Builders of packaging, feeding and small machining equipment need a square-flange brushless servo motor for axes that run at controlled speed, in both directions, for whole shifts. Position is measured elsewhere on the machine, and an axis may coast when power goes. The motor drives its load directly at up to 3,000 rpm.

The drive exists already. It makes a 310 V DC bus from 220 V mains, feeds three phases with up to 15 A, supplies 5 V and reads three commutation signals 120 electrical degrees apart. Motors must be exchangeable without setting these signals. The M8 mounting screws must be reachable from behind the flange.

The maker builds motion components on its own lines. It has machining, presswork, moulding, welding, winding and assembly, and regular suppliers of castings, forgings, extrusions, sintered parts, gears, springs, electronics and coatings.

| Need | Target or limit |
|---|---|
| Volume | 10,000 a year |
| Rated output | 3 N m at 3,000 rpm (940 W), continuous in 40 °C air, housing at most 85 °C |
| Peak torque | 9 N m |
| Shaft load | 400 N across at the middle of the shaft end, with 150 N along it either way |
| Bearing life under that load | 10,000 h at 3,000 rpm |
| Cogging | at most 0.1 N m |
| Commutation signals | within 5 electrical degrees |
| Machine face | 110 square flange, pilot 85 h7 × 4, four 9 mm holes on a 126 circle |
| Shaft end | 19 h6 × 44, 6 mm parallel key |
| Length behind mounting face | at most 140 mm, all fittings included |
| Cross-section | 110 mm square; cable fittings may stand 30 mm out on one side |
| Leads | power and signal, at least 350 mm, keyed plugs |
| Mass | at most 5.5 kg |
| Protection | IP40; 1,500 V withstand, winding to earth |

**Design reasoning**

**1. What the shaft and the drive ask**

3 N m at 314 rad/s is 942 W. The output needs the full 3,000 rpm, so there is no gearing. Coasting is allowed, so there is no brake.

The bearings' centres lie 107 mm apart, and the middle of the shaft end is 34.5 mm beyond the front one. The 400 N load therefore puts 400 × 34.5 / 107 = 129 N on the rear bearing and 529 N on the front.

**2. Enough torque in a short core**

The rotor is 57.6 mm across its band and the core is 55 mm long. Rated torque is 3 / 0.0288 = 104 N at the gap, over 9,950 mm², or 10.5 kPa. That is moderate for a closed motor without a fan.

- Ferrite magnets have about a third of the remanence. At the same current they would need a core of about 165 mm, longer than the whole body may be. I take eight NdFeB arcs, 3 mm thick.
- A distributed winding for eight poles would span 45°, or 29 mm at mid-slot. A coil round one tooth spans about 12 mm on average. Twelve tooth coils save end copper, and their end turns do not overlap.

The magnets stand 5.8 mm apart, a pole arc of 0.73, chosen for low cogging. I estimate 0.07 N m. The running gap is (59 − 57.6) / 2 = 0.7 mm.

**3. Turns that suit 310 V and 15 A**

I estimate 0.65 mWb through a tooth. Over 8 × 55 mm of steel that is 1.5 T, about as much as the sheet carries well.

- Each tooth has 37 turns of 0.9 mm wire, and four coils in series make 148 turns a phase.
- Torque constant: √3 × 4 pole pairs × 148 × 0.00065 × 0.95 = 0.63 N m/A, where 0.95 averages the back voltage over each 60° step of a six-step drive.
- Current: 4.8 A rated, and 9 / 0.63 = 14.3 A at peak, both with cold magnets.
- Back voltage at 3,000 rpm is 199 V. With 1.4 ohm between leads, 15 A adds 21 V, which leaves room under 310 V.
- Copper loss at rated torque is 4.8² × 1.4 = 32 W cold, and about 41 W with the winding at 90 °C.

**4. A shaft held at the front, sprung at the rear**

The front bearing is a 6204. With 529 N across, 150 N of thrust and 200 N of preload, its equivalent load is about 0.9 kN. At a rating of 12.8 kN it lasts about 16,000 h. A 6004 has the same bore but a rating of 9.4 kN, and would last under 8,000 h. The lightly loaded rear bearing is a 6203.

- The front bearing locates the shaft. Its inner ring sits between a collar and a circlip, and a steel retainer clamps its outer ring to the flange.
- The rear outer ring slides on a wave washer of 200 N. This outweighs 150 N of thrust plus about 15 N of rotor weight, so neither bearing runs slack.
- Bending at the front bearing is 400 N × 34.5 mm = 13.8 N m, or about 18 MPa in a 20 mm journal. At the 19 mm circlip groove it is about 16 MPa, and 9 N m of torque adds 7 MPa of shear. Even with both raised fivefold by the groove's sharp corners, they make about 100 MPa together, against a fatigue strength of about 250 MPa for C45.
- The shaft's shoulder stands 1.5 mm in front of the pilot, so a hub clears the flange.
- The flange's opening is 21.5 mm, which leaves a gap of (21.5 − 20.01) / 2 = 0.745 mm round the shaft. At 22 mm it would be 0.995 mm against IP40's 1.0 mm wire, with nothing left for tolerance. There is no lip seal, so there is also no seal drag.

**5. A frame that sheds heat and leaves the M8 screws free**

A cast pot with 1° of draft would carry 1.6 mm of taper a side over 90 mm, all to be turned out of a thin wall. An extruded tube is straight and brings its fins with it. It stands between a cast flange and a cast rear cover.

- The groove floors lie on a 104 circle, which leaves 3 mm over the 98 bore.
- Recesses run down all four corners. A 13 mm M8 head clears their side walls by 1.5 mm.
- Four M5 × 110 screws pass from the rear cover through the housing into 10 mm of flange thread. Eight short screws would need tapped holes in both ends of the tube.
- The core is 0.1 mm larger than its bore. At 85 °C aluminium outgrows steel by about 0.07 mm, which leaves about 0.03 mm of grip at nominal sizes. A tab stops it from turning.

**6. Keeping 310 V away from steel and sensors**

Slot liners stand 3 mm proud of the core and fold under the tooth tips, where wedges close the slots. Moulded insulators cover the core's ends. A moulded terminal ring covers the rear of the winding and parts it from the housing, the cover and the 5 V circuit.

Three blades on this ring meet a plug screwed into the rear cover. The cover is wired on the bench and pulls off without unsoldering.

**7. Timing that nobody sets**

A turnable sensor plate would need setting on every motor, and could slip. I fix the timing by shape:

- Three Hall latches stand 30° apart round an eight-pole ring magnet, which is 120 electrical degrees.
- Their holder's pegs run through the board into the cover, and a dowel clocks the cover to the housing, where the core's tab sets the winding.
- One groove in the shaft clocks both the rotor core and the ring magnet.

The tongues of core and ring magnet sit against the same flank of the groove, which costs a fixture. Left loose, they could part by 0.1 mm at a radius of 11 mm, or 2 electrical degrees, and the plays in this chain would add up to 4 or 5. Seated, they leave about 2 electrical degrees at worst, and 3 if all the magnets sit against the same side of their ribs. The price is coarse feedback, 24 steps a turn, so very slow running will be uneven.

The latches' switching points and the ring magnet's poles add to the plays. They must keep within the other 2 or 3°, or some motors will still miss the 5°. The parts drawn can't ensure that: an SS41F may need up to 15 mT to switch, and to reach this within 3° a sinusoidal field must peak at 15 / sin 3° = 287 mT, more than the remanence of bonded ferrite, about 250 mT. More sensitive latches and a stronger ring magnet must be chosen, and their switching delay worked out.

**8. Cables out of the side**

A 25 mm gland on the rear face would make the body 151 mm long. Both glands go in one side of the cover, where the larger stands 24.3 mm beyond the flange. The power lead has four 14 AWG cores, one of them earth, which ends under its own screw in the cover. The signal lead has five 26 AWG cores.

**How each piece is made**

- *Flange and rear cover:* die-cast A380, with draft, even walls and 0.5 mm of stock on turned faces. Each bearing seat is turned in the same chucking as its spigot.
- *Housing:* extruded 6063-T6, sawn, black anodised, then bored and faced, which leaves the joint faces bare to carry the earth.
- *Both cores:* 110 sheets each of 0.5 mm M400-50A. At 1.1 million of each sheet a year, progressive dies pay, and half-sheared pegs lock the sheets into packs.
- *Shaft:* C45, turned, grooved and ground, with relief grooves for the wheel.
- *Insulators, terminal ring, sensor holder:* moulded PA6-GF30 V0.
- *Liners and wedges:* die-cut polyester; the liners are folded hot.
- *Coils:* needle-wound through the 2.6 mm slot mouths, then varnished.
- *Balance plates and retainer:* stamped brass and stamped S355.
- *Sensor board:* FR4, with its parts placed and soldered.
- *Bought:* bearings, magnets, glass band, ring magnet, latches, wave washer, circlip, key, dowel, splice, earth lug, terminals, plugs, sensor socket, glands, screws and washers.

**Order of assembly**

1. Weld the stator pack. Fit insulators and liners, wind, wedge, splice the star point, add the terminal ring and terminals, then varnish and bake.
2. Press plate, core and plate onto the shaft, in a fixture that holds the core's tongue against one flank of the groove. Glue the magnets, wind the band, glue the ring magnet with its tongue against the same flank, and balance.
3. Press on the rear bearing. Hang the retainer on the shaft, then fit the front bearing, circlip and flange. Drive the retainer's screws from the rear, beside the rotor.
4. Wire the rear cover and fit its sensors on the bench.
5. Heat the housing to 150 °C, which opens the bore by 0.3 mm, and drop the stator against its shoulder.
6. Lower the rotor in on a guide, since the magnets pull sideways.
7. Close the cover: the bearing finds its seat, then the dowel its hole, then the blades their plug. Tighten the four screws crosswise and fit the key.

For service, the same four screws free the cover with its sensors and cables, and then the flange with the rotor.

**Check against the brief**

The drive's overload limit, the peak torque, the commutation signals and the core's fit hold up the motor's release.

| Target | Verdict |
|---|---|
| 10,000 a year | the tooling chosen suits it; cycle times for winding and assembly are still to be worked out |
| 3 N m at 3,000 rpm, 85 °C housing | voltage and current suffice; temperature to be tested |
| 9 N m peak | missed when warm, by calculation: 14.3 A with cold magnets, but at 85 °C they lose about 7% of their flux, which makes 15.4 A against the drive's 15 A. The core must grow about a tenth longer, for which the body has room; saturation is still to be worked in, and the torque to be tested |
| Shaft load, 10,000 h | met, about 16,000 h at the front bearing |
| Cogging 0.1 N m | estimate 0.07; to be tested |
| Signals within 5° | the plays add up to 2 or 3° with the tongues seated; the least sensitive latches would miss the limit by calculation, so latches and ring magnet must change; whether switching points and poles then keep within the other 2 or 3° is to be tested |
| Flange and shaft end | met: pilot 85 h7 × 4, four 9 mm holes on a 126 circle, shaft end 19 h6 × 44 with a 6 mm key; casting draft leaves the flange 109.5 mm square at the mounting face |
| 140 mm length | met, 126 mm |
| 110 square, fittings 30 mm | met, 24.3 mm |
| Leads 350 mm | met, at least 385 mm from the cover's side |
| 5.5 kg | estimate 4.9 kg; to be weighed |
| IP40 | to be tested |
| 1,500 V | to be tested |

Further weak spots, neither of which I accept:

- No temperature probe sits in the winding, and 15 A into a jammed axis makes 15² × 1.4 = 315 W even while the copper is cold, enough to burn the winding. I set the drive's overload limit at 4.8 A continuous, and at 5 s for 15 A. With the winding at 90 °C, 15 A makes about 403 W in eight coils of 36 g, which warms them by 3.6 °C a second, so the limit stops it near 110 °C. The brief is silent on whether the drive has such a limit: the buyer must confirm it, and it must be shown to trip in time on a jammed motor.
- The core's grip at 85 °C is down to about 0.03 mm, and an H7 tolerance on the bore alone can take 0.035 mm. A loose core would knock against its tab at each reversal, so the fit must be made tighter or the tolerances of bore and core closer.

design.py (build123d, millimetres) builds the pieces and their assembly, and ends with product, the parts list, where each made piece names the folder of its shop programs. Its other words: bodies: what moves as one, the first standing still; joins: how the copies of a body hold; joints: a tree, each at 0 in the pose drawn; flexible: thin and springy; cables: drawn only; order: each copy with the way it comes from, and how far; show: about six seconds of the product at work; stands: false if it is held, hung or bolted down; mounted: what a wall, door or bench holds; in_place: wound, tied or threaded where it sits; carries: the load of its use; yearly: how many are made in a year; spec: the ratings, loads, sizes and flows of such a product; drives: what moves each axis. Part 1 of 2:

FILE: design.py
"""Square-flange brushless DC motor, 110 frame: 310 V, 940 W, 3 N m at 3000 rpm, 12 slots, 8 poles, Hall feedback."""

import functools
import math

from build123d import *


# ---- Body. It stands on its rear cover; z runs along the shaft.
FRAME = 110
COVER_H = 22
HOUSING_L = 90
FLANGE_T = 14
Z_FLANGE = COVER_H + HOUSING_L
BAND_W = 73                     # raised band on each side
BAND_R = 3
RECESS_R = 7                    # root of the corner recesses
SIDE_DRAFT = 1
CORE_DRAFT, PIN_DRAFT = 2.5, 2
STOCK = 0.5                     # on the faces of the castings that are turned
LEAD_IN = 0.5

# ---- Front flange. Its z = 0 is the face that meets the housing.
FLANGE_R = 11.5
PILOT_D, PILOT_H = 85, 4        # 85 h7 pilot
PILOT_EDGE = 0.3
DISH_D, BOSS_D, DISH_DEPTH = 72, 55, 2.5
SHAFT_HOLE_D = 21.5             # the gap round the shaft keeps out IP40's 1.0 wire
MOUNT_PCD, MOUNT_D = 126, 9     # ISO 273 medium clearance for M8
TIE_PCD, TIE_OFFSET = 115, 13   # tie screws, so many degrees on from the mounting holes
TIE_D, TIE_PITCH, TIE_MOUTH = 5, 0.8, 6.4
TIE_L = 110
TIE_ANGLE = 45 + TIE_OFFSET
SPIGOT_H, SPIGOT_WALL, SPIGOT_PLAY = 3, 3, 0.03
FRONT_HUB_D = 55
FLANGE_CEILING = 11.5
FRONT_SEAT_Z = 14               # shoulder for the outer ring
RELIEF_D, RELIEF_Z = 41, 15.8   # room for the inner ring and its snap ring
RIB_T, FLANGE_RIBS = 2.5, 8
POCKET_WALL, POCKET_R, FACE_WALL, ROOT_R = 2.8, 1.5, 4, 0.8
FLANGE_RING_R, FLANGE_POCKET = 48.6, (-25.5, 29.5)  # pockets behind the face
FLANGE_SLOT = 5, 45, 52.5       # width and angles
FLANGE_PINS = (62, 53.5, 4.4), (58.5, 36.5, 5.5)  # radius, angle, diameter

# ---- Housing
PLAIN_W = 33
FIN_GROOVE_W, FIN_GROOVE_PITCH, FIN_GROOVES = 3.7, 7, 3
LAND_GROOVE_W, LAND_GROOVE_PITCH, LAND_GROOVES = 3.3, 5.8, 2    # on the side of the tie screw
TUBE_D = 104                    # the grooves' floors lie on it
FIN_R = 0.5
EXTRUDED_BORE, FRONT_BORE = 95, 96
TIE_WAY_D = 5.8                 # ISO 273 coarse clearance for M5, since the tie screws' ways stay as extruded
GUIDE_W, GUIDE_R, GUIDE_ANGLE = 4, 51, 45           # groove that clocks the stator
DOWEL_AT, DOWEL_D, DOWEL_L = (51.2, 12), 3, 16      # ISO 2338; it clocks the rear cover
DOWEL_IN, DOWEL_FIT, DOWEL_RIB = 6, 0.02, 5         # pressed into a rib of the cover
DOWEL_HOLE_D, DOWEL_HOLE = 3.2, 12                  # in the housing

# ---- Rear cover
COVER_EDGE_R = 1.5
COVER_FLOOR = 2.8
REAR_HUB_D, REAR_HUB_Z = 48, 18.5
REAR_SEAT_Z, REAR_SEAT_PLAY = 3.5, 0.02             # the outer ring slides
REAR_MOUTH = 2                  # lead-in that finds the bearing before anything else meets
TIE_HOLE_D = 5.5                # ISO 273 medium clearance for M5
TIE_HEAD_BORE, TIE_HEAD_Z = 9, 12
COVER_RIB_Z, COVER_RIBS = 7, (55, 97, 270)          # and one each under phase plug, earth boss and posts
COVER_RING_R, COVER_POCKET, POCKET_DEPTH = 47.7, (-23.5, 33.5), 17.5     # pockets in the rear face
COVER_SLOT = 4, 47.5, 56.5
POWER_X, SIGNAL_X, GLAND_Z, GLAND_FACE = 8, -17, 11, 54.3       # both cables leave on the far side
POWER_GLAND_D, POWER_SPOT_D = 16, 23                # EN 60423 M16 x 1.5
SIGNAL_GLAND_D, SIGNAL_SPOT_D = 12, 19              # EN 60423 M12 x 1.5
GLAND_PITCH, GLAND_THREAD, GLAND_WALL = 1.5, 8, 15
EARTH_R, EARTH_ANGLE, EARTH_Z = 36, -55, 13
EARTH_D, EARTH_L, EARTH_BOSS_D, EARTH_HOLE = 4, 8, 9, 10
POST_D, POST_HOLE = 6.5, 10     # posts for the sensor board

# ---- Bearings (bore, outside, width, inner ring's outside, ball) and their rings
FRONT_BEARING = 20, 47, 14, 28.6, 7.9               # ISO 15 6204
REAR_BEARING = 17, 40, 12, 24.4, 6.7                # ISO 15 6203
Z_FRONT_BEARING = Z_FLANGE + FRONT_SEAT_Z - FRONT_BEARING[2]
# 200 N of preload outweigh the thrust of 150 N and the rotor's 15 N, so neither bearing runs slack.
WAVE_D, WAVE_BORE, WAVE_T, WAVE_TURNS = 39, 33, 0.5, 2
WAVE_FITTED, WAVE_PRESS = 2.5, 0.2
Z_REAR_BEARING = REAR_SEAT_Z + WAVE_FITTED
SHAFT_RING_T, SHAFT_GROOVE_D, SHAFT_GROOVE_W = 1.2, 19, 1.3     # DIN 471 20 x 1.2
RING_GAP = 10                   # half the angle between its ends
RING_BACK, RING_LUG, RING_EYE, LUG_ANGLE = 2.6, 4, 2, 18
# The retainer bears on the front outer ring, which stands proud of its hub, and clamps it with about 1 kN.
RETAINER_T, RETAINER_GAP, EAR_W, EAR_ROOT_R = 3, 0.15, 9, 2
RETAINER_R, RETAINER_ANGLE = 33, 45                 # its screws stand outside the rotor and between the coils
RETAINER_SCREW_D, RETAINER_SCREW_L, RETAINER_HEAD_D = 3, 10, 6.72       # ISO 10642 M3
RETAINER_HOLE, LOBE_W, HUB_FACED_D = 9.5, 6.4, 77   # in the flange
M3_CLEARANCE = 3.4              # ISO 273 medium
HUB_Z = FRONT_SEAT_Z - FRONT_BEARING[2] + RETAINER_GAP

# ---- Stator
SHEET_T, SHEETS = 0.5, 110
STACK_L = SHEET_T * SHEETS
Z_STACK = 40.5
# Half-sheared pegs lock each sheet into the next, so that both cores leave their dies as packs.
LOCK_D, LOCK_H, LOCK_FIT = 2, 0.25, 0.02
STATOR_LOCKS, ROTOR_LOCKS = (41.5, 60), (20, 22.5)  # radius and angle of the first of four
STATOR_D, STATOR_BORE, SHRINK_FIT = 98, 59, 0.1     # still tight with the housing at 85 C
SLOTS = 12
HALF_PITCH = 180 / SLOTS
TOOTH_W, SLOT_MOUTH = 8, 2.6
SLOT_TOP, SLOT_BOTTOM, SLOT_R = 31.5, 43.5, 1.5     # from the axis, along the slot's middle
PIN_HOLE_D, PIN_PCD = 2.5, 91   # stacking holes, which take the insulators' pegs
WELD_NOTCH_D, WELD_ANGLE = 3, 30
TAB_W, TAB_R = 3.8, 50.5
INSULATOR_D, INSULATOR_T, CHEEK_H = 94, 1.8, 9.5
RIM_D, RIM_T, RIM_H = 89, 1.6, 11.5
# The insulator's pegs are flat along the radius: their ends centre and clock it, and each has 0.3 either way for the moulding's shrinkage.
PEG_W, PEG_T, PEG_H, PEG_DRAFT = 2.3, 1.5, 3, 3
# The liner folds under the tooth tips, where the wedge laps it, and stands proud of the core: 3.2 mm of creepage or more to the steel.
LINER_T, LINER_PROUD, LIP_R = 0.25, 3, 0.5
WEDGE_W, WEDGE_T, WEDGE_R = 7.8, 0.5, 1.5
SADDLE_Z = LINER_PROUD + LINER_T                    # centre of the half-round saddle that the wire bends over
TOOTH_ROOT = (SLOT_TOP - TOOTH_W / 2 * math.sin(math.radians(HALF_PITCH))) / math.cos(math.radians(HALF_PITCH))

# ---- Winding: 37 turns a tooth, four coils in series, star. 0.65 mWb through each of 148 turns gives 0.63 N m/A,
# 199 V of back voltage at 3000 rpm and 1.4 ohm between leads.
COPPER_D, WIRE_D = 0.9, 0.93    # IEC 60317 grade 1 magnet wire, bare and over its enamel
WIRE_PITCH = 1.05               # leaves the needle some play
FIRST_TURN = 32.65              # from the axis
SIDE_STEP, END_STEP = 0.87, 0.1 # the layers nest in the slot, and ride higher where they cross at the ends
LAYERS = (0, 18), (18, 3), (3, 18), (18, 7), (7, 17)    # first and last half turn of each, in half pitches
COIL_TAIL = 6.5
FIRST_COILS = 270, 300, 330     # U, V, W: in this order the shaft turns anticlockwise, seen from its end

# ---- Terminal ring: a trough over the rear of the winding. Its z = 0 is its rear face, and its x axis runs through the terminals.
Z_TROUGH, TERMINAL_ANGLE = 24, 15
TROUGH_BORE, TROUGH_D, TROUGH_WALL = 54, 95.4, 1.5
TROUGH_SLOPE, TROUGH_COLLAR = 3.8, 9                # it clears the cover's spigot, and laps the insulator's cheeks
TROUGH_KEY_R, TROUGH_KEY_W = 44.8, 4.3              # keys that stand in the notches of the insulator's rim
PROP_R, PROP_T, PROP_PITCH = 31.2, 1.2, 6.4         # ribs that stand on the insulator's cheeks
TERMINAL_R, TERMINAL_PITCH = 35.5, 5                # U outside, W inside
TERMINAL_T, TERMINAL_W, TERMINAL_H, TERMINAL_SUNK = 2.4, 5, 5, 1        # 4.6 mm of creepage from phase to phase
BLADE_T, BLADE_W, BLADE_L = 0.8, 4.8, 7.5           # DIN 46244 A 4.8 x 0.8
WINDOW_W, WINDOW_L, WINDOW_Y, WIRE_DEPTH = 2, 4, -8, 2.8        # the wire's way to its pocket
STAR_R, STAR_ANGLE, STAR_SUNK = 40.1, 34, 1.3       # well for the star point
# The phase plug is screwed into the rear cover, and meets the blades as the cover closes.
PHASE_PLUG_W, PHASE_PLUG_H, PHASE_PLUG_Y = 16, 10.5, (-4.5, 9.5)
PHASE_FUNNEL, PHASE_FOOT_T, Z_PAD, Z_CORES = 1, 2, 11, 13
PHASE_SCREW_AT, PHASE_SCREW_PITCH = (34.2, -10), 8.5
PHASE_SCREW_L, PAD_HOLE = 8, 8

# ---- Rotor
POLES = 8
ROTOR_CORE_D, MAGNET_T, BAND_T, GLUE_LINE = 51, 3, 0.3, 0.05    # leaves a running gap of 0.7
MAGNET_GAP = 5.8                # a pole arc of 0.73 keeps the cogging under 0.1 N m
MAGNET_END_PLAY = 0.5           # to each balance plate
MAGNET_L = STACK_L - 2 * MAGNET_END_PLAY
ROTOR_RIB_W, ROTOR_RIB_H = MAGNET_GAP - 0.2, 1
LIGHT_HOLE_D, LIGHT_PCD = 5, 37
TONGUE_W, TONGUE_R, PUNCH_R = 4.9, 10.3, 0.3
PLATE_D, PLATE_T = 56, 3
PLATE_HOLES, PLATE_HOLE_D, PLATE_PCD = 8, 5, 2 * ROTOR_LOCKS[0] # take the balancing putty and the last sheet's pegs
RING_D, RING_H, Z_RING = 50, 5, 19.5                # sensor magnet

# ---- Shaft. Its z = 0 is the rear end.
SHAFT_L = 170
Z_SHAFT = 5.5
SHAFT_TURN = 7                  # the tongues stand so far round from +y
END_D, END_L, END_CHAMFER = 19, 44, 1.2             # 19 h6 shaft end
CENTRE_D, CENTRE_MOUTH, CENTRE_DEPTH = 2, 4.25, 3.7 # DIN 332 A 2 x 4.25
KEY_W, KEY_L = 6, 30            # DIN 6885 A
KEYWAY_W, KEYWAY_DEPTH, KEYWAY_L = KEY_W - 0.02, 3.5, 36        # DIN 6885, 6 N9, open at the tip
COLLAR_D, CORE_SEAT_D, RING_SEAT_D = 27, 24, 22
JOURNAL_FIT, CORE_FIT, RING_PLAY = 0.01, 0.04, 0.06 # k5 journals
SPLINE_W, SPLINE_R = 5, 10      # groove for the tongues of core and sensor magnet
TONGUE_TURN = math.degrees((SPLINE_W - TONGUE_W) / CORE_SEAT_D) # brings both tongues against the same flank of the groove
NECK_W, NECK_DEPTH, STEP_CHAMFER = 2, 0.25, 0.4     # reliefs for the grinding wheel
S_RING_SEAT = Z_REAR_BEARING + REAR_BEARING[2] - Z_SHAFT
S_CORE_SEAT = Z_RING + RING_H - Z_SHAFT
S_COLLAR = Z_STACK + STACK_L + PLATE_T - Z_SHAFT
S_JOURNAL = Z_FRONT_BEARING - Z_SHAFT
S_GROOVE = S_JOURNAL + FRONT_BEARING[2]
S_END = SHAFT_L - END_L
S_SPLINE_END = S_COLLAR - 0.5

# ---- Sensor unit, beside the rear hub. Its x axis runs through latch V; U, V and W follow anticlockwise, as the phases do.
# Each latch stands 60 electrical degrees before a coil of its own phase, so that its edges fall on the commutations.
SENSOR_STEP, SENSOR_R = 360 / SLOTS, 27.5           # 120 electrical degrees apart
SENSOR_ANGLE = FIRST_COILS[1] - 90 - 60 / (POLES / 2)
Z_BOARD, BOARD_T = 14, 1.6
BOARD_INNER_R, BOARD_OUTER_R, BOARD_FROM, BOARD_TO = 25.3, 42.5, -72, 51
FIX_R, FIX_ANGLE, FIX_D, FIX_L = 37, 42, 3, 10      # two M3 screws
PEG_D, PEG_ANGLE, PEG_IN = 2.5, 14, 2.5             # two pegs run through the board into the cover, and fix the timing
BOARD_CORNER = 1.5
LATCH_W, LATCH_T, LATCH_H = 4.1, 1.6, 3             # TO-92S
LATCH_PITCH, LEG_W, LEG_HOLE_D = 1.27, 0.4, 0.75
LATCH_Z = Z_RING - Z_BOARD - BOARD_T
HOLDER_T, HOLDER_INNER_R, HOLDER_OUTER_R, HOLDER_SPAN = 2, 29.7, 41, 49
TOWER_W, TOWER_FRONT, TOWER_BACK = 7.2, 26.4, 30.1
SOCKET_R, SOCKET_ANGLE = 35.5, -60                  # Molex Micro-Latch, five ways
SOCKET_WAYS, SOCKET_PITCH, SOCKET_HOLE_D = 5, 2, 0.8
SOCKET_W, SOCKET_H, SOCKET_BACK, SOCKET_FRONT = 12, 4.8, 1.3, 6
PLUG_IN, PLUG_OUT, PLUG_GRIP = 4.5, 2.4, 0.04       # held by friction

# ---- Leads
POWER_D, SIGNAL_D, CORE_D, HALL_WIRE_D = 9, 5, 2.8, 1           # 4 x 14 AWG and 5 x 26 AWG
LINK_D, Z_LINKS = 1.5, 26.8     # the coils' links, in glass-braid sleeving, lie in the terminal ring
SLEEVE_D, SLEEVE_BORE, SLEEVE_L = 4.2, 2.2, 12
WASHER_T, FIX_WASHER, EARTH_WASHER = 0.5, (3.2, 7), (4.3, 9)    # ISO 7089 M3 and DIN 137 M4: bore and outside
LUG_T, LUG_D, LUG_REACH, LUG_BARREL, LUG_TURN = 0.8, 8.5, 15, 4.4, 35
EARTH_LANE = 26                 # the earth core runs between the hub and the phase plug
LOOP_Y, POWER_LOOP, SIGNAL_LOOP = 220, (62, 235), (47, 250)
POWER_PLUG, SIGNAL_PLUG = (2, 5.7, 24), (3, 4.2, 20)            # ways in a row, pitch, length

LOW = (Align.CENTER, Align.CENTER, Align.MIN)
HIGH = (Align.CENTER, Align.CENTER, Align.MAX)


def lean(height, angle):
    """How far a face with that draft leans over that height."""
    return height * math.tan(math.radians(angle))


def polar(radius, angle):
    return radius * math.cos(math.radians(angle)), radius * math.sin(math.radians(angle))


def turned(z, angle=0, radius=0):
    """At that height, turned about the shaft, and so far out."""
    return Location((*polar(radius, angle), z), angle)


def outline(*corners, plane=Plane.XY):
    """A sketch through corners (u, v), or (u, v, radius) where they are rounded."""
    with BuildSketch(plane) as sketch:
        Polygon(*[corner[:2] for corner in corners], align=None)
        for radius in sorted({corner[2] for corner in corners if len(corner) > 2}):
            places = [corner[:2] for corner in corners if corner[2:] == (radius,)]
            fillet([v for v in sketch.vertices() if any(math.dist((v.X, v.Y), place) < 1e-4 for place in places)], radius)
    return sketch.sketch


def section(*corners):
    """Half the section of a round piece: corners are (radius, z)."""
    return outline(*corners, plane=Plane.XZ)


def cross_corners(screw_side_r, fin_side_r):
    """The body's outline: four bands between four corner recesses."""
    side, band = FRAME / 2, BAND_W / 2
    quarter = [(side, -band, screw_side_r), (side, band, fin_side_r), (band, band, RECESS_R)]
    return [(*tuple(Vector(x, y).rotate(Axis.Z, 90 * k))[:2], r) for k in range(4) for x, y, r in quarter]


# ---------------------------------------------------------------- front flange

def side_pocket(inner, start, end):
    """A cored pocket along the +x side, from y = start to end, between a round wall inside and the straight wall outside."""
    with BuildSketch() as pocket:
        with Locations((FRAME / 2 - POCKET_WALL, start)):
            Rectangle(FRAME / 2, end - start, align=(Align.MAX, Align.MIN))
        Circle(inner, mode=Mode.SUBTRACT)
        fillet(pocket.vertices(), POCKET_R)
    return pocket.sketch


def corner_pocket(inner, width, start, end):
    """A cored slot beside the tie screw, between two angles."""
    with BuildSketch() as pocket:
        with BuildLine(mode=Mode.PRIVATE) as middle:
            CenterArc((0, 0), inner + width / 2, start, end - start)
        SlotArc(middle.wire(), width)
    return pocket.sketch


def round_pocket(radius, angle, d):
    with BuildSketch() as pocket:
        with Locations(polar(radius, angle)):
            Circle(d / 2)
    return pocket.sketch


def ribbed_pockets(inner, outer, angles, lobe=None):
    """What radial ribs, and four lobes for the retainer's screws, leave of a ring-shaped hollow."""
    with BuildSketch() as pockets:
        Circle(outer)
        Circle(inner, mode=Mode.SUBTRACT)
        with Locations(*[turned(0, angle, outer) for angle in angles]):
            Rectangle(outer, RIB_T, mode=Mode.SUBTRACT)
        if lobe:
            with PolarLocations(RETAINER_R, 4, RETAINER_ANGLE):
                add(lobe, mode=Mode.SUBTRACT)
        fillet([corner for corner in pockets.vertices() if abs(corner.Y) > 1e-6], POCKET_R)
    return pockets.sketch


def core_pin(pocket, depth):
    """The steel that forms a pocket: drafted, and rounded at its tip."""
    with BuildPart() as pin:
        extrude(pocket, amount=depth, dir=(0, 0, 1), taper=PIN_DRAFT)
        fillet(pin.edges().group_by(Axis.Z)[-1], ROOT_R)
    return pin.part


@functools.cache
def flange_casting():
    """As it leaves the die, parted at the housing's side of the plate."""
    top, face = FLANGE_T + PILOT_H, FLANGE_T + STOCK
    spigot, room = FRONT_BORE / 2 + STOCK, FRONT_BORE / 2 - SPIGOT_WALL
    hub, seat, floor = FRONT_HUB_D / 2, FRONT_BEARING[1] / 2 - 0.3, top - DISH_DEPTH
    ribs, dish_lean = HUB_Z - STOCK, lean(DISH_DEPTH, 7)
    lobe = outline((-LOBE_W, -LOBE_W / 2), (LOBE_W / 4, -LOBE_W / 2), (1.5 * LOBE_W, 0), (LOBE_W / 4, LOBE_W / 2), (-LOBE_W, LOBE_W / 2))
    with BuildPart() as casting:
        with BuildSketch(Plane.XY.offset(-STOCK)):
            RectangleRounded(FRAME, FRAME, FLANGE_R)
        extrude(amount=face + STOCK, taper=SIDE_DRAFT)
        Cylinder(room + 1, 2 * top, mode=Mode.SUBTRACT)
        # pilot, dish and boss in front; spigot and bearing hub behind
        revolve(section(
            (SHAFT_HOLE_D / 2 - STOCK, top), (BOSS_D / 2, top, 0.5), (BOSS_D / 2 + dish_lean, floor, ROOT_R),
            (DISH_D / 2 - dish_lean, floor, ROOT_R), (DISH_D / 2, top, 0.5), (PILOT_D / 2 + STOCK, top),
            (PILOT_D / 2 + STOCK + lean(PILOT_H, 3), face, ROOT_R), (spigot + lean(SPIGOT_H, 3), face), (spigot + lean(SPIGOT_H, 3), -STOCK),
            (spigot, -SPIGOT_H), (room + 0.3, -SPIGOT_H, 0.5), (room + 0.1, ribs),
            (seat, ribs), (seat - lean(FRONT_SEAT_Z, CORE_DRAFT), FRONT_SEAT_Z - STOCK, ROOT_R), (RELIEF_D / 2, FRONT_SEAT_Z - STOCK),
            (RELIEF_D / 2 - 0.3, RELIEF_Z, ROOT_R), (SHAFT_HOLE_D / 2 - STOCK - 0.3, RELIEF_Z)), Axis.Z)
        # the hollow round the hub, between ribs
        hollow = ribbed_pockets(hub, room + 0.1, range(0, 360, 360 // FLANGE_RIBS), lobe).faces().sort_by_distance(polar(room, 180 / FLANGE_RIBS))[0]
        core = core_pin(hollow, FLANGE_CEILING - ribs)
        with Locations((0, 0, ribs)), PolarLocations(0, FLANGE_RIBS // 2):
            add([core, core.mirror(Plane.XZ)], mode=Mode.SUBTRACT)
        # pockets behind the face keep the wall even, and pins core the holes
        pockets = [side_pocket(FLANGE_RING_R, *FLANGE_POCKET), corner_pocket(FLANGE_RING_R, *FLANGE_SLOT), *[round_pocket(*pin) for pin in FLANGE_PINS]]
        with Locations((0, 0, -STOCK)), PolarLocations(0, 4):
            add([core_pin(pocket, face + STOCK - FACE_WALL) for pocket in pockets], mode=Mode.SUBTRACT)
        with Locations((0, 0, -STOCK)):
            for pcd, angle, d in ((MOUNT_PCD, 45, MOUNT_D), (TIE_PCD, TIE_ANGLE, TIE_D - TIE_PITCH)):
                with PolarLocations(pcd / 2, 4, angle):
                    Cone(d / 2 - 0.2, d / 2 - 0.2 - lean(face, PIN_DRAFT), face + STOCK, align=LOW, mode=Mode.SUBTRACT)
    return casting.part


def flange_seat():
    """The bored contour, from the faced hub and its lobes to the shaft's opening."""
    seat, top = FRONT_BEARING[1] / 2, FLANGE_T + PILOT_H
    return [(HUB_FACED_D / 2, -SPIGOT_H), (HUB_FACED_D / 2, HUB_Z), (seat + LEAD_IN, HUB_Z), (seat, HUB_Z + LEAD_IN), (seat, FRONT_SEAT_Z),
            (SHAFT_HOLE_D / 2, FRONT_SEAT_Z), (SHAFT_HOLE_D / 2, top)]


def retainer_places():
    return [polar(RETAINER_R, RETAINER_ANGLE + 90 * k) for k in range(4)]


@functools.cache
def make_front_flange():
    top, spigot = FLANGE_T + PILOT_H, (FRONT_BORE - SPIGOT_PLAY) / 2
    with BuildPart() as flange:
        add(flange_casting())
        # mounting face and pilot
        revolve(section((PILOT_D / 2 - PILOT_EDGE, top), (PILOT_D / 2, top - PILOT_EDGE), (PILOT_D / 2, FLANGE_T), (FRAME, FLANGE_T), (FRAME, top)),
                Axis.Z, mode=Mode.SUBTRACT)
        # joint face and spigot
        revolve(section((spigot - LEAD_IN, -SPIGOT_H), (spigot, LEAD_IN - SPIGOT_H), (spigot, 0), (FRAME, 0), (FRAME, -SPIGOT_H)),
                Axis.Z, mode=Mode.SUBTRACT)
        # hub face, bearing seat and shaft opening
        revolve(section((0, -SPIGOT_H), *flange_seat(), (0, top)), Axis.Z, mode=Mode.SUBTRACT)
        with Locations(*[(x, y, HUB_Z) for x, y in retainer_places()]):
            Cylinder(RETAINER_SCREW_D / 2, RETAINER_HOLE, align=LOW, mode=Mode.SUBTRACT)
        with Locations((0, 0, FLANGE_T)):
            with PolarLocations(MOUNT_PCD / 2, 4, 45):
                Hole(MOUNT_D / 2)
            with PolarLocations(TIE_PCD / 2, 4, TIE_ANGLE):
                CounterSinkHole(TIE_D / 2, TIE_MOUTH / 2, counter_sink_angle=90)
    return flange.part


# ---------------------------------------------------------------- housing

@functools.cache
def housing_profile():
    """The extruded section. It repeats every quarter turn: a wide land over the tie screw, three fins opposite."""
    with BuildSketch() as grooves:
        for k in range(FIN_GROOVES):
            with Locations((FRAME / 2, PLAIN_W / 2 + k * FIN_GROOVE_PITCH)):
                Rectangle(FRAME / 2, FIN_GROOVE_W, align=(Align.CENTER, Align.MIN))
        for k in range(LAND_GROOVES):
            with Locations((FRAME / 2, -PLAIN_W / 2 - k * LAND_GROOVE_PITCH)):
                Rectangle(FRAME / 2, LAND_GROOVE_W, align=(Align.CENTER, Align.MAX))
        Circle(TUBE_D / 2, mode=Mode.SUBTRACT)
    with BuildSketch() as profile:
        add(outline(*cross_corners(BAND_R, 2 * FIN_R)))
        with PolarLocations(0, 4):
            add(grooves.sketch, mode=Mode.SUBTRACT)
        fillet(profile.vertices(Select.LAST), FIN_R)
        Circle(EXTRUDED_BORE / 2, mode=Mode.SUBTRACT)
        with PolarLocations(GUIDE_R - GUIDE_W, 4, GUIDE_ANGLE):
            RectangleRounded(2 * GUIDE_W, GUIDE_W, FIN_R, mode=Mode.SUBTRACT)
        with PolarLocations(TIE_PCD / 2, 4, TIE_ANGLE):
            Circle(TIE_WAY_D / 2, mode=Mode.SUBTRACT)
    return profile.sketch


def housing_bore():
    """The bored contour from the rear: the stator's seat, its shoulder, and the flange's register."""
    seat, front, shoulder = STATOR_D / 2, FRONT_BORE / 2, Z_STACK + STACK_L - COVER_H
    return [(seat + LEAD_IN, 0), (seat, LEAD_IN), (seat, shoulder), (front, shoulder), (front, HOUSING_L - LEAD_IN), (front + LEAD_IN, HOUSING_L)]


@functools.cache
def make_housing():
    with BuildPart() as housing:
        extrude(housing_profile(), amount=HOUSING_L, dir=(0, 0, 1))
        revolve(section((0, 0), *housing_bore(), (0, HOUSING_L)), Axis.Z, mode=Mode.SUBTRACT)
        with Locations(Location((*DOWEL_AT, 0), (180, 0, 0))):
            CounterSinkHole(DOWEL_HOLE_D / 2, DOWEL_HOLE_D / 2 + LEAD_IN, DOWEL_HOLE, counter_sink_angle=90)
    return housing.part


# ---------------------------------------------------------------- rear cover

def post_places(angle):
    """A pair of the sensor board's posts: for its screws, or for its pegs."""
    return [polar(FIX_R, SENSOR_ANGLE + side * angle) for side in (-1, 1)]


def phase_screw_places():
    """In the frame of the terminals."""
    return [Pos(PHASE_SCREW_AT) * Pos(side * PHASE_SCREW_PITCH / 2, 0) for side in (-1, 1)]


def gland_holes():
    """Place across the far wall, thread and spot face of each cable gland."""
    return [(POWER_X, POWER_GLAND_D, POWER_SPOT_D), (SIGNAL_X, SIGNAL_GLAND_D, SIGNAL_SPOT_D)]


@functools.cache
def cover_casting():
    """As the two halves of the die form it, parted at the joint face; a slide cores the glands' holes."""
    face, top = COVER_H + STOCK, COVER_H + SPIGOT_H
    spigot, room = STATOR_D / 2 + STOCK, STATOR_D / 2 - SPIGOT_WALL
    hub, seat, hub_h = REAR_HUB_D / 2, REAR_BEARING[1] / 2 - 0.3, REAR_HUB_Z - COVER_FLOOR
    posts = [SENSOR_ANGLE + angle for angle in (-FIX_ANGLE, -PEG_ANGLE, PEG_ANGLE, FIX_ANGLE)]
    with BuildPart() as casting:
        extrude(outline(*cross_corners(BAND_R, BAND_R), plane=Plane.XY.offset(face)), amount=face, dir=(0, 0, -1), taper=SIDE_DRAFT)
        fillet(casting.edges().group_by(Axis.Z)[0], COVER_EDGE_R)
        revolve(section((0, COVER_H), (spigot + 2, COVER_H), (spigot + 2, face), (spigot + lean(SPIGOT_H, 3), face, ROOT_R), (spigot, top), (0, top)), Axis.Z)
        # the hollow round the bearing hub, the hub's cored seat, and the floor between its ribs
        hub_foot, wall_foot = hub + lean(REAR_HUB_Z - COVER_RIB_Z, CORE_DRAFT), room - lean(top - COVER_RIB_Z, CORE_DRAFT)
        revolve(section(
            (0, REAR_SEAT_Z + STOCK), (seat - lean(hub_h, CORE_DRAFT), REAR_SEAT_Z + STOCK, ROOT_R), (seat, REAR_HUB_Z), (hub, REAR_HUB_Z, ROOT_R),
            (hub_foot, COVER_RIB_Z), (wall_foot, COVER_RIB_Z), (room, top), (0, top)), Axis.Z, mode=Mode.SUBTRACT)
        ribs = [-angle for angle in (*COVER_RIBS, TERMINAL_ANGLE, EARTH_ANGLE, *posts)]
        with Locations(Location((0, 0, COVER_RIB_Z), (180, 0, 0))):
            add(core_pin(ribbed_pockets(hub_foot, wall_foot, ribs), COVER_RIB_Z - COVER_FLOOR), mode=Mode.SUBTRACT)
        # posts for the sensor board, the pad for the phase plug, and the earth boss
        with BuildSketch(Plane.XY.offset(Z_BOARD)):
            with Locations(*post_places(FIX_ANGLE), *post_places(PEG_ANGLE)):
                Circle(POST_D / 2)
        extrude(amount=COVER_FLOOR - Z_BOARD - 0.5, taper=-CORE_DRAFT)
        with BuildSketch(Plane.XY.offset(Z_PAD)):
            with Locations(turned(0, TERMINAL_ANGLE) * Pos(PHASE_SCREW_AT)):
                SlotCenterToCenter(PHASE_SCREW_PITCH, POST_D)
        extrude(amount=COVER_FLOOR - Z_PAD - 0.5, taper=-CORE_DRAFT)
        with BuildSketch(Plane.XY.offset(EARTH_Z + STOCK)):
            with Locations(polar(EARTH_R, EARTH_ANGLE)):
                Circle(EARTH_BOSS_D / 2)
        extrude(amount=COVER_FLOOR - EARTH_Z - 1, taper=-CORE_DRAFT)
        # pockets in the rear face keep the wall even; they leave the glands' bosses and the dowel's rib standing
        between = [(COVER_POCKET[0], -POWER_X - POWER_GLAND_D / 2 - 2), (-POWER_X + POWER_GLAND_D / 2 + 2, -SIGNAL_X - SIGNAL_GLAND_D / 2 - 2),
                   (-SIGNAL_X + SIGNAL_GLAND_D / 2 + 2, COVER_POCKET[1])]
        with PolarLocations(0, 4):
            add(core_pin(corner_pocket(COVER_RING_R, *COVER_SLOT), POCKET_DEPTH), mode=Mode.SUBTRACT)
        with Locations(turned(0, 180), turned(0, 270)):
            add(core_pin(side_pocket(COVER_RING_R, *COVER_POCKET), POCKET_DEPTH), mode=Mode.SUBTRACT)
        for span in (COVER_POCKET[0], DOWEL_AT[1] - DOWEL_RIB / 2), (DOWEL_AT[1] + DOWEL_RIB / 2, COVER_POCKET[1]):
            add(core_pin(side_pocket(COVER_RING_R, *span), POCKET_DEPTH), mode=Mode.SUBTRACT)
        with Locations(turned(0, 90)):
            add([core_pin(side_pocket(COVER_RING_R, *span), POCKET_DEPTH) for span in between], mode=Mode.SUBTRACT)
        # pins core the holes of the tie screws and of the earth screw
        head, shank = TIE_HEAD_BORE / 2 - 0.2, TIE_HOLE_D / 2 - 0.2
        with PolarLocations(TIE_PCD / 2, 4, TIE_ANGLE):
            Cone(head, head - lean(TIE_HEAD_Z, PIN_DRAFT), TIE_HEAD_Z - STOCK, align=LOW, mode=Mode.SUBTRACT)
            Cone(shank + lean(TIE_HEAD_Z, PIN_DRAFT), shank - lean(face - TIE_HEAD_Z, PIN_DRAFT), face, align=LOW, mode=Mode.SUBTRACT)
        with Locations((*polar(EARTH_R, EARTH_ANGLE), EARTH_Z + STOCK)):
            Cone(1.25, 1.25 + lean(EARTH_L, PIN_DRAFT), EARTH_L, align=HIGH, mode=Mode.SUBTRACT)
    return casting.part


@functools.cache
def make_rear_cover():
    top, spigot, seat = COVER_H + SPIGOT_H, (STATOR_D - SPIGOT_PLAY) / 2, (REAR_BEARING[1] + REAR_SEAT_PLAY) / 2
    with BuildPart() as cover:
        add(cover_casting())
        # joint face and spigot
        revolve(section((spigot - LEAD_IN, top), (spigot, top - LEAD_IN), (spigot, COVER_H), (FRAME, COVER_H), (FRAME, top)),
                Axis.Z, mode=Mode.SUBTRACT)
        # bearing seat
        revolve(section((seat + REAR_MOUTH, REAR_HUB_Z), (seat, REAR_HUB_Z - REAR_MOUTH), (seat, REAR_SEAT_Z), (0, REAR_SEAT_Z), (0, REAR_HUB_Z)),
                Axis.Z, mode=Mode.SUBTRACT)
        with PolarLocations(TIE_PCD / 2, 4, TIE_ANGLE):
            Cylinder(TIE_HOLE_D / 2, top, align=LOW, mode=Mode.SUBTRACT)
            Cylinder(TIE_HEAD_BORE / 2, TIE_HEAD_Z, align=LOW, mode=Mode.SUBTRACT)
        with Locations(*[(x, y, Z_BOARD) for x, y in post_places(FIX_ANGLE)]):
            Cylinder(FIX_D / 2, POST_HOLE, align=HIGH, mode=Mode.SUBTRACT)
        with Locations(*[(x, y, Z_BOARD) for x, y in post_places(PEG_ANGLE)]):
            Cylinder(PEG_D / 2, PEG_IN + 1, align=HIGH, mode=Mode.SUBTRACT)
        with Locations(turned(Z_PAD, TERMINAL_ANGLE)), Locations(*phase_screw_places()):
            Cylinder(FIX_D / 2, PAD_HOLE, align=HIGH, mode=Mode.SUBTRACT)
        with Locations((*DOWEL_AT, COVER_H)):
            Cylinder((DOWEL_D - DOWEL_FIT) / 2, DOWEL_IN + 1, align=HIGH, mode=Mode.SUBTRACT)
        with Locations((*polar(EARTH_R, EARTH_ANGLE), EARTH_Z)):
            Cylinder(EARTH_BOSS_D / 2 + 0.5, 1, align=LOW, mode=Mode.SUBTRACT)
            Cylinder(EARTH_D / 2, EARTH_HOLE, align=HIGH, mode=Mode.SUBTRACT)
        for x, thread, spot in gland_holes():
            with Locations(Location((x, GLAND_FACE, GLAND_Z), (-90, 0, 0))):
                Cylinder(spot / 2, 2, align=LOW, mode=Mode.SUBTRACT)
                Cylinder(thread / 2, GLAND_WALL + 1, align=HIGH, mode=Mode.SUBTRACT)
    return cover.part


# ---------------------------------------------------------------- shaft

def shaft_steps():
    """Diameter, start and end of each step, from the rear."""
    return [(REAR_BEARING[0] + JOURNAL_FIT, 0, S_RING_SEAT), (RING_SEAT_D - RING_PLAY, S_RING_SEAT, S_CORE_SEAT),
            (CORE_SEAT_D + CORE_FIT, S_CORE_SEAT, S_COLLAR), (COLLAR_D, S_COLLAR, S_JOURNAL),
            (FRONT_BEARING[0] + JOURNAL_FIT, S_JOURNAL, S_END), (END_D, S_END, SHAFT_L)]


def shaft_necks():
    """Diameter, start and width of the grinding reliefs and of the snap ring's groove."""
    return [(REAR_BEARING[0] - 2 * NECK_DEPTH, S_RING_SEAT - NECK_W, NECK_W), (CORE_SEAT_D - 2 * NECK_DEPTH, S_COLLAR - NECK_W / 2, NECK_W / 2),
            (FRONT_BEARING[0] - 2 * NECK_DEPTH, S_JOURNAL, NECK_W), (SHAFT_GROOVE_D, S_GROOVE, SHAFT_GROOVE_W)]


def shaft_contour():
    """(radius, z) from the rear end to the tip, with a lead-in at each step."""
    points = []
    for d, start, end in shaft_steps():
        r, rear = d / 2, STEP_CHAMFER if start else 2 * STEP_CHAMFER
        front = END_CHAMFER if end == SHAFT_L else STEP_CHAMFER / 2 if end == S_END else STEP_CHAMFER
        points += [(r - rear, start), (r, start + rear)] if start <= S_COLLAR else [(r, start)]
        points += [(r, end - front), (r - front, end)] if end > S_COLLAR else [(r, end)]
    return points


@functools.cache
def make_shaft():
    cone = (CENTRE_MOUTH - CENTRE_D) / 2 / math.tan(math.radians(30))
    centre = [(CENTRE_MOUTH / 2, 0), (CENTRE_D / 2, cone), (CENTRE_D / 2, CENTRE_DEPTH), (0, CENTRE_DEPTH + lean(CENTRE_D / 2, 31))]
    with BuildPart() as shaft:
        revolve(section(*centre[::-1], *shaft_contour(), *[(r, SHAFT_L - z) for r, z in centre]), Axis.Z)
        for d, start, width in shaft_necks():
            revolve(section((d / 2, start), (COLLAR_D, start), (COLLAR_D, start + width), (d / 2, start + width)), Axis.Z, mode=Mode.SUBTRACT)
        # output keyway
        with BuildSketch(Plane.XZ.offset(KEYWAY_DEPTH - END_D / 2)):
            with Locations((0, SHAFT_L)):
                SlotOverall(2 * KEYWAY_L, KEYWAY_W, rotation=90)
        extrude(amount=-KEY_W, mode=Mode.SUBTRACT)
        # groove for the tongues
        with BuildSketch(Plane.XZ.offset(-SPLINE_R)):
            SlotOverall(2 * S_SPLINE_END, SPLINE_W, rotation=90)
        extrude(amount=-SPLINE_W, mode=Mode.SUBTRACT)
    return shaft.part


def make_key():
    with BuildPart() as key:
        with BuildSketch(Plane.XZ):
            SlotOverall(KEY_L, KEY_W, rotation=90)
        extrude(amount=-KEY_W)
        chamfer(key.edges().group_by(Axis.Y)[0] + key.edges().group_by(Axis.Y)[-1], 0.3)
    return key.part


# ---------------------------------------------------------------- stator

def slot_half_width(depth):
    """Between parallel teeth, at that distance from the axis."""
    return lean(depth, HALF_PITCH) - TOOTH_W / 2 / math.cos(math.radians(HALF_PITCH))


def slot_corners():
    """One slot with its mouth, about +x."""
    half = [(STATOR_BORE / 2 - 2, SLOT_MOUTH / 2), (SLOT_TOP, SLOT_MOUTH / 2), (SLOT_TOP, slot_half_width(SLOT_TOP)),
            (SLOT_BOTTOM, slot_half_width(SLOT_BOTTOM), SLOT_R)]
    return [(x, -y, *r) for x, y, *r in half] + half[::-1]


def lock_places(radius, angle):
    return [polar(radius, angle + 90 * k) for k in range(4)]


@functools.cache
def make_stator_lamination():
    with BuildPart() as sheet:
        with BuildSketch():
            Circle((STATOR_D + SHRINK_FIT) / 2)
            with PolarLocations(TAB_R - TAB_W / 2, 1, GUIDE_ANGLE):
                RectangleRounded(TAB_W, TAB_W, FIN_R)
            Circle(STATOR_BORE / 2, mode=Mode.SUBTRACT)
            slot = outline(*slot_corners())
            with PolarLocations(0, SLOTS, HALF_PITCH):
                add(slot, mode=Mode.SUBTRACT)
            with PolarLocations(PIN_PCD / 2, 4):
                Circle(PIN_HOLE_D / 2, mode=Mode.SUBTRACT)
            with PolarLocations(STATOR_D / 2, 4, WELD_ANGLE):
                Circle(WELD_NOTCH_D / 2, mode=Mode.SUBTRACT)
        extrude(amount=SHEET_T)
        with Locations(*lock_places(*STATOR_LOCKS)):
            Cylinder(LOCK_D / 2, LOCK_H, align=LOW, mode=Mode.SUBTRACT)
            with Locations((0, 0, SHEET_T)):
                Cylinder((LOCK_D + LOCK_FIT) / 2, LOCK_H, align=LOW)
    return sheet.part


def saddle_pocket():
    """Cores a saddle from below, to keep its wall even; it also clears the last sheet's pegs."""
    width = TOOTH_W - 2 * INSULATOR_T
    with BuildPart() as pocket:
        with BuildSketch():
            with Locations((TOOTH_ROOT + 0.5, 0)):
                RectangleRounded(RIM_D / 2 - TOOTH_ROOT - 1.5, width, 0.45 * width, align=(Align.MIN, Align.CENTER))
        extrude(amount=SADDLE_Z + width / 2, taper=SIDE_DRAFT)
        fillet(pocket.edges().group_by(Axis.Z)[-1], 0.4 * width)
    return pocket.part


@functools.cache
def make_end_insulator():
    """Lies on the core at z = 0: a saddle on each tooth between an inner cheek and a notched rim."""
    bore, rim = STATOR_BORE / 2 + 0.3, RIM_D / 2
    slot = outline(*slot_corners())
    with BuildSketch() as plate:
        Circle(INSULATOR_D / 2)
        Circle(bore, mode=Mode.SUBTRACT)
        with PolarLocations(0, SLOTS, HALF_PITCH):
            add(slot, mode=Mode.SUBTRACT)
    with BuildSketch(Plane.XY.offset(INSULATOR_T)) as cheek:
        add(plate.sketch)
        with Locations((TOOTH_ROOT - 0.1, 0)):
            Rectangle(4, 14, align=(Align.MAX, Align.CENTER), mode=Mode.INTERSECT)
    with BuildSketch(Plane.XY.offset(INSULATOR_T)) as merlon:
        Circle(rim + RIM_T)
        Circle(rim, mode=Mode.SUBTRACT)
        with Locations((rim, 0)):
            Rectangle(8, 19, mode=Mode.INTERSECT)
    with BuildPart() as tooth:
        with BuildSketch(Plane.YZ.offset(TOOTH_ROOT - 0.4)):
            with BuildLine():
                crown = TOOTH_W / 2 - lean(SADDLE_Z - INSULATOR_T, SIDE_DRAFT)
                Polyline((crown, SADDLE_Z), (TOOTH_W / 2, INSULATOR_T), (-TOOTH_W / 2, INSULATOR_T), (-crown, SADDLE_Z))
                ThreePointArc((-crown, SADDLE_Z), (0, SADDLE_Z + crown), (crown, SADDLE_Z))
            make_face()
        extrude(amount=rim + 0.8 - TOOTH_ROOT, dir=(1, 0, 0))
        extrude(cheek.faces().sort_by(SortBy.AREA)[-1].moved(Pos(0, 0, INSULATOR_T)), amount=CHEEK_H - INSULATOR_T, dir=(0, 0, 1), taper=SIDE_DRAFT)
        extrude(merlon.sketch, amount=RIM_H - INSULATOR_T, taper=SIDE_DRAFT)
    with BuildPart() as insulator:
        extrude(plate.sketch, amount=INSULATOR_T)
        with PolarLocations(0, SLOTS):
            add(tooth.part)
            add(saddle_pocket(), mode=Mode.SUBTRACT)
        with BuildSketch():
            with PolarLocations(PIN_PCD / 2, 4):
                SlotOverall(PEG_W, PEG_T, rotation=90)
        extrude(amount=PEG_H, dir=(0, 0, -1), taper=PEG_DRAFT)
    return insulator.part


def liner_corners():
    """Half the liner's outside, which lies on the slot's walls: the lip's end, and the corners at tooth tip and yoke."""
    return [(SLOT_TOP, SLOT_MOUTH / 2), (SLOT_TOP, slot_half_width(SLOT_TOP), LIP_R), (SLOT_BOTTOM, slot_half_width(SLOT_BOTTOM), SLOT_R)]


@functools.cache
def make_slot_liner():
    _, tip, yoke = liner_corners()
    outside = outline(*[(x, -y, r) for x, y, r in (tip, yoke)], yoke, tip)
    with BuildPart() as liner:
        with BuildSketch():
            add(outside)
            offset(outside, amount=-LINER_T, mode=Mode.SUBTRACT)
            with Locations((SLOT_TOP, 0)):
                Rectangle(4 * LINER_T, SLOT_MOUTH, mode=Mode.SUBTRACT)
        extrude(amount=STACK_L / 2 + LINER_PROUD, both=True)
    return liner.part


@functools.cache
def make_slot_wedge():
    with BuildPart() as wedge:
        with BuildSketch():
            RectangleRounded(WEDGE_W, STACK_L + 2 * LINER_PROUD, WEDGE_R)
        extrude(amount=WEDGE_T)
    return wedge.part


def coil_runs():
    """Start and end of each straight run of the wire along a tooth that lies on +x. Both tails point to the rear."""
    sides = [(layer, step) for layer, (first, last) in enumerate(LAYERS)
             for step in range(first, last + (1 if last > first else -1), 1 if last > first else -1)]
    bends = [STACK_L / 2 + LINER_PROUD + (a + b) / 2 * END_STEP for (a, _), (b, _) in zip(sides, sides[1:])]
    ends = [STACK_L / 2 + COIL_TAIL, *bends, STACK_L / 2 + COIL_TAIL]
    runs = []
    for k, (layer, step) in enumerate(sides):
        way = -1 if k % 2 else 1
        x, y = FIRST_TURN + step * WIRE_PITCH / 2, TOOTH_W / 2 + LINER_T + WIRE_D / 2 + layer * SIDE_STEP
        runs.append(((x, way * y, -way * ends[k]), (x, way * y, way * ends[k + 1])))
    return runs


@functools.cache
def make_coil():
    runs = coil_runs()
    with BuildPart() as coil:
        with BuildLine() as wire:
            for start, end in runs:
                Line(start, end)
            for (_, end), (start, _) in zip(runs, runs[1:]):
                TangentArc(end, start, tangent=(0, 0, end[2]))
        with BuildSketch(Plane(runs[0][0])):
            Circle(WIRE_D / 2)
        sweep(path=wire.wire())
    return coil.part


def make_joint_sleeve():
    """The star point: a serrated splice in its glass-braid sleeve, along y. The three wires lie side by side in its one barrel."""
    with BuildPart() as sleeve:
        Cylinder(SLEEVE_D / 2, SLEEVE_L, rotation=(90, 0, 0))
        fillet(sleeve.edges().filter_by(GeomType.CIRCLE), 0.5)
        Cylinder(SLEEVE_BORE / 2, SLEEVE_L, rotation=(90, 0, 0), mode=Mode.SUBTRACT)
    return sleeve.part


# ---------------------------------------------------------------- terminal ring and phase plug

def terminal_places():
    """U, V and W."""
    return [Pos(TERMINAL_R - k * TERMINAL_PITCH, 0) for k in (-1, 0, 1)]


def trough_wall(depth):
    """(radius, z) from the collar's end to the outer wall's, so deep in the wall: 0 is its outside."""
    top, mitre = Z_STACK - INSULATOR_T - Z_TROUGH, lean(depth, 22.5)
    bore, outer = TROUGH_BORE / 2 + depth, TROUGH_D / 2
    return [(bore, TROUGH_COLLAR), (bore + lean(TROUGH_COLLAR - depth, SIDE_DRAFT), depth), (outer - TROUGH_SLOPE - mitre, depth),
            (outer - depth, TROUGH_SLOPE + mitre), (outer - depth + lean(top - TROUGH_SLOPE, SIDE_DRAFT), top)]


def star_well(wall):
    """The well for the star point, with so much wall round it."""
    width, length, floor = SLEEVE_D + 0.4 + 2 * wall, SLEEVE_L + 2 + 2 * wall, TROUGH_WALL - STAR_SUNK - wall
    with BuildPart() as well:
        with BuildSketch(Plane.XY.offset(floor)):
            with Locations(turned(0, STAR_ANGLE - TERMINAL_ANGLE, STAR_R)):
                RectangleRounded(width, length, 0.5 + wall)
        extrude(amount=STAR_SUNK + 1, taper=-SIDE_DRAFT)
    return well.part


@functools.cache
def make_terminal_ring():
    """It shuts the coil ends, their links and the star point off from housing, cover and sensors, and carries the three terminals."""
    top, pocket = Z_STACK - INSULATOR_T - Z_TROUGH, TERMINAL_H + TERMINAL_SUNK
    with BuildPart() as ring:
        revolve(section(*[(*corner, TROUGH_WALL) if k in (2, 3) else corner for k, corner in enumerate(trough_wall(0))],
                        *[(*corner, LEAD_IN) if 0 < k < 4 else corner for k, corner in enumerate(trough_wall(TROUGH_WALL))][::-1]), Axis.Z)
        # keys and props, which place it on the end insulator
        with BuildSketch(Plane.XY.offset(TROUGH_SLOPE - 0.6)):
            with PolarLocations(TROUGH_KEY_R, 4):
                Rectangle(TROUGH_D / 2 - 0.9 - TROUGH_KEY_R, TROUGH_KEY_W, align=(Align.MIN, Align.CENTER))
        extrude(amount=top - TROUGH_SLOPE + 0.6, taper=SIDE_DRAFT)
        with BuildSketch(Plane.XY.offset(TROUGH_WALL)):
            with PolarLocations(PROP_R, 4), GridLocations(0, PROP_PITCH, 1, 2):
                Rectangle(PROP_R - TROUGH_BORE / 2 - 0.8, PROP_T, align=(Align.MAX, Align.CENTER))
        extrude(amount=Z_STACK - CHEEK_H - Z_TROUGH - TROUGH_WALL, taper=SIDE_DRAFT)
        add(star_well(TROUGH_WALL))
        add(star_well(0), mode=Mode.SUBTRACT)
        # pockets for the terminals; each wire comes through a window and lies in a slit across its pocket
        with BuildSketch():
            with Locations((TERMINAL_R, 0)):
                RectangleRounded(2 * TERMINAL_PITCH + TERMINAL_T + 2 * TROUGH_WALL, TERMINAL_W + 2 * TROUGH_WALL, 1)
        extrude(amount=-pocket, taper=SIDE_DRAFT)
        with Locations(*terminal_places()):
            Box(TERMINAL_T, TERMINAL_W, pocket, align=HIGH, mode=Mode.SUBTRACT)
            with Locations((0, 0, WIRE_D / 2 - WIRE_DEPTH)):
                Box(WIRE_PITCH, TERMINAL_W, pocket, align=(Align.CENTER, Align.MAX, Align.MAX), mode=Mode.SUBTRACT)
        with BuildSketch():
            with Locations(*terminal_places()), Locations((0, WINDOW_Y - 0.5)):
                SlotOverall(WINDOW_L, WINDOW_W, rotation=90)
        extrude(amount=TROUGH_WALL + LEAD_IN, mode=Mode.SUBTRACT)
    return ring.part


@functools.cache
def make_phase_terminal():
    """z = 0 is the pocket's floor. Its slit cuts through the wire's enamel as it is pressed in; the blade points to the rear."""
    with BuildPart() as terminal:
        with Locations((0, 0, -TERMINAL_H)):
            Box(BLADE_T, BLADE_W, BLADE_L, align=HIGH)
        chamfer(terminal.edges().group_by(Axis.Z)[0].filter_by(Axis.X), 0.9)
        Box(TERMINAL_T + PLUG_GRIP, TERMINAL_W + PLUG_GRIP, TERMINAL_H, align=HIGH)
        Box(COPPER_D, 2 * TERMINAL_W, WIRE_DEPTH + WIRE_D / 2, align=HIGH, mode=Mode.SUBTRACT)
    return terminal.part

def make_phase_plug():
    """Three flag receptacles in a housing with a foot, in the frame of the terminals; z = 0 lies on the cover's rib."""
    back, front = PHASE_PLUG_Y
    with BuildPart() as plug:
        with Locations((TERMINAL_R, back)):
            Box(PHASE_PLUG_W, front - back, PHASE_PLUG_H, align=(Align.CENTER, Align.MIN, Align.MIN))
        with BuildSketch(Plane.XY.offset(Z_PAD - COVER_RIB_Z)):
            with Locations(PHASE_SCREW_AT):
                SlotCenterToCenter(PHASE_SCREW_PITCH, POST_D)
                Rectangle(PHASE_SCREW_PITCH + POST_D / 2, back - PHASE_SCREW_AT[1], align=(Align.CENTER, Align.MIN))
            with Locations(*phase_screw_places()):
                Circle(M3_CLEARANCE / 2, mode=Mode.SUBTRACT)
        extrude(amount=PHASE_FOOT_T)
        with BuildSketch(Plane.XY.offset(PHASE_PLUG_H)):
            with Locations(*terminal_places()):
                Rectangle(BLADE_T + 2 * PHASE_FUNNEL, BLADE_W + 2 * PHASE_FUNNEL)
        extrude(amount=-1.6 * PHASE_FUNNEL, taper=30, mode=Mode.SUBTRACT)
        with Locations(*terminal_places()):
            with Locations((0, 0, PHASE_PLUG_H)):
                Box(BLADE_T - PLUG_GRIP, BLADE_W - PLUG_GRIP, BLADE_L, align=HIGH, mode=Mode.SUBTRACT)
            with Locations(Location((0, front, Z_CORES - COVER_RIB_Z), (90, 0, 0))):
                Cylinder(CORE_D / 2, front - BLADE_W / 2 + 0.5, align=LOW, mode=Mode.SUBTRACT)
    return plug.part


# ---------------------------------------------------------------- rotor

def tongued_bore(d):
    """A bore with the tongue that stands in the shaft's groove."""
    with BuildSketch() as bore:
        Circle(d / 2)
        with Locations((0, TONGUE_R)):
            RectangleRounded(TONGUE_W, TONGUE_W, PUNCH_R, align=(Align.CENTER, Align.MIN), mode=Mode.SUBTRACT)
    return bore.sketch


@functools.cache
def make_rotor_lamination():
    with BuildPart() as sheet:
        with BuildSketch():
            Circle(ROTOR_CORE_D / 2)
            with PolarLocations(ROTOR_CORE_D / 2, POLES, 180 / POLES):
                RectangleRounded(2 * ROTOR_RIB_H, ROTOR_RIB_W, PUNCH_R)
            with PolarLocations(LIGHT_PCD / 2, POLES):
                Circle(LIGHT_HOLE_D / 2, mode=Mode.SUBTRACT)
            add(tongued_bore(CORE_SEAT_D), mode=Mode.SUBTRACT)
        extrude(amount=SHEET_T)
        with Locations(*lock_places(*ROTOR_LOCKS)):
            Cylinder(LOCK_D / 2, LOCK_H, align=LOW, mode=Mode.SUBTRACT)
            with Locations((0, 0, SHEET_T)):
                Cylinder((LOCK_D + LOCK_FIT) / 2, LOCK_H, align=LOW)
    return sheet.part


@functools.cache
def make_magnet():
    apex = MAGNET_GAP / 2 / math.sin(math.pi / POLES)
    with BuildPart() as magnet:
        with BuildSketch() as arc:
            Circle(ROTOR_CORE_D / 2 + MAGNET_T)
            Circle(ROTOR_CORE_D / 2 + GLUE_LINE, mode=Mode.SUBTRACT)
            with Locations((apex, 0)):
                Polygon((0, 0), polar(ROTOR_CORE_D, -180 / POLES), polar(ROTOR_CORE_D, 180 / POLES), align=None, mode=Mode.INTERSECT)
            chamfer(arc.vertices(), 0.3)
        extrude(amount=MAGNET_L)
    return magnet.part


def make_retaining_band():
    with BuildPart() as band:
        with BuildSketch():
            Circle(ROTOR_CORE_D / 2 + MAGNET_T + BAND_T)
            Circle(ROTOR_CORE_D / 2 + MAGNET_T, mode=Mode.SUBTRACT)
        extrude(amount=MAGNET_L)
    return band.part


@functools.cache
def make_balance_plate():
    with BuildPart() as plate:
        with BuildSketch():
            Circle(PLATE_D / 2)
            Circle(CORE_SEAT_D / 2, mode=Mode.SUBTRACT)
            with PolarLocations(PLATE_PCD / 2, PLATE_HOLES):
                Circle(PLATE_HOLE_D / 2, mode=Mode.SUBTRACT)
        extrude(amount=PLATE_T)
    return plate.part


def make_sensor_ring():
    with BuildPart() as ring:
        Cylinder(RING_D / 2, RING_H, align=LOW)
        chamfer(ring.edges().filter_by(GeomType.CIRCLE), 0.3)
        extrude(tongued_bore(RING_SEAT_D), amount=RING_H, mode=Mode.SUBTRACT)
    return ring.part


# ---------------------------------------------------------------- bearings and their rings

def make_inner_ring(bore, outside, width, inner, ball):
    with BuildPart() as ring:
        revolve(section((bore / 2, 0, 0.6), (inner / 2, 0), (inner / 2, width), (bore / 2, width, 0.6)), Axis.Z)
        with Locations((0, 0, width / 2)):
            Torus((bore + outside) / 4, ball / 2 + 0.05, mode=Mode.SUBTRACT)
    return ring.part


def make_outer_ring(bore, outside, width, inner, ball):
    # Balls, cage and the two seals, which lie 0.3 under its faces, are drawn in one with it
    lip, land = inner / 2 + 0.05, (outside + bore - inner) / 2
    with BuildPart() as ring:
        revolve(section((lip, 0.3), (land, 0.3), (land, 0), (outside / 2, 0, 0.6), (outside / 2, width, 0.6),
                        (land, width), (land, width - 0.3), (lip, width - 0.3)), Axis.Z)
        with Locations((0, 0, width / 2)):
            Torus((bore + outside) / 4, ball / 2)
    return ring.part


def make_shaft_snap_ring():
    """As it sits in its groove: widest at the back, with an eye at each end."""
    r, shift = SHAFT_GROOVE_D / 2, RING_BACK / 4
    with BuildPart() as ring:
        with BuildSketch():
            with Locations((-shift, 0)):
                Circle(r + RING_BACK - shift)
            with PolarLocations(r + RING_LUG / 2, 2, -LUG_ANGLE, 2 * LUG_ANGLE, endpoint=True):
                Circle(RING_LUG / 2 + 0.1)
                Circle(RING_EYE / 2, mode=Mode.SUBTRACT)
            Polygon((0, 0), polar(2 * r, -RING_GAP), polar(2 * r, RING_GAP), align=None, mode=Mode.SUBTRACT)
            Circle(r, mode=Mode.SUBTRACT)
        extrude(amount=SHAFT_RING_T)
    return ring.part


@functools.cache
def make_bearing_retainer():
    """z = 0 bears on the outer ring; the screws come from +z."""
    with BuildPart() as retainer:
        with BuildSketch() as blank:
            Circle(FRONT_HUB_D / 2)
            with PolarLocations(0, 2, RETAINER_ANGLE, 180):
                SlotCenterToCenter(2 * RETAINER_R, EAR_W)
            fillet(blank.vertices().filter_by(lambda v: abs(math.hypot(v.X, v.Y) - FRONT_HUB_D / 2) < 1e-6 and abs(v.Y) > 1), EAR_ROOT_R)
            Circle(RELIEF_D / 2, mode=Mode.SUBTRACT)
        extrude(amount=RETAINER_T)
        with Locations(*[(x, y, RETAINER_T) for x, y in retainer_places()]):
            CounterSinkHole(M3_CLEARANCE / 2, RETAINER_HEAD_D / 2, counter_sink_angle=90)
    return retainer.part


def make_wave_washer():
    """Three waves, 4 high when free; drawn a little into the outer ring that it presses."""
    # Its two nested turns are drawn as one
    rise = (WAVE_FITTED + WAVE_PRESS - WAVE_TURNS * WAVE_T) / 2
    with BuildPart() as washer:
        with BuildLine() as edges:
            for d in (WAVE_BORE, WAVE_D):
                Spline(*[(*polar(d / 2, a), rise * (1 - math.cos(math.radians(3 * a)))) for a in range(0, 121, 10)],
                       tangents=[(0, 1, 0), (*polar(1, 210), 0)])
        wave = Face.make_surface_from_curves(*edges.edges())
        with PolarLocations(0, 3):
            add(Solid.extrude(wave, Vector(0, 0, WAVE_TURNS * WAVE_T)))
    return washer.part
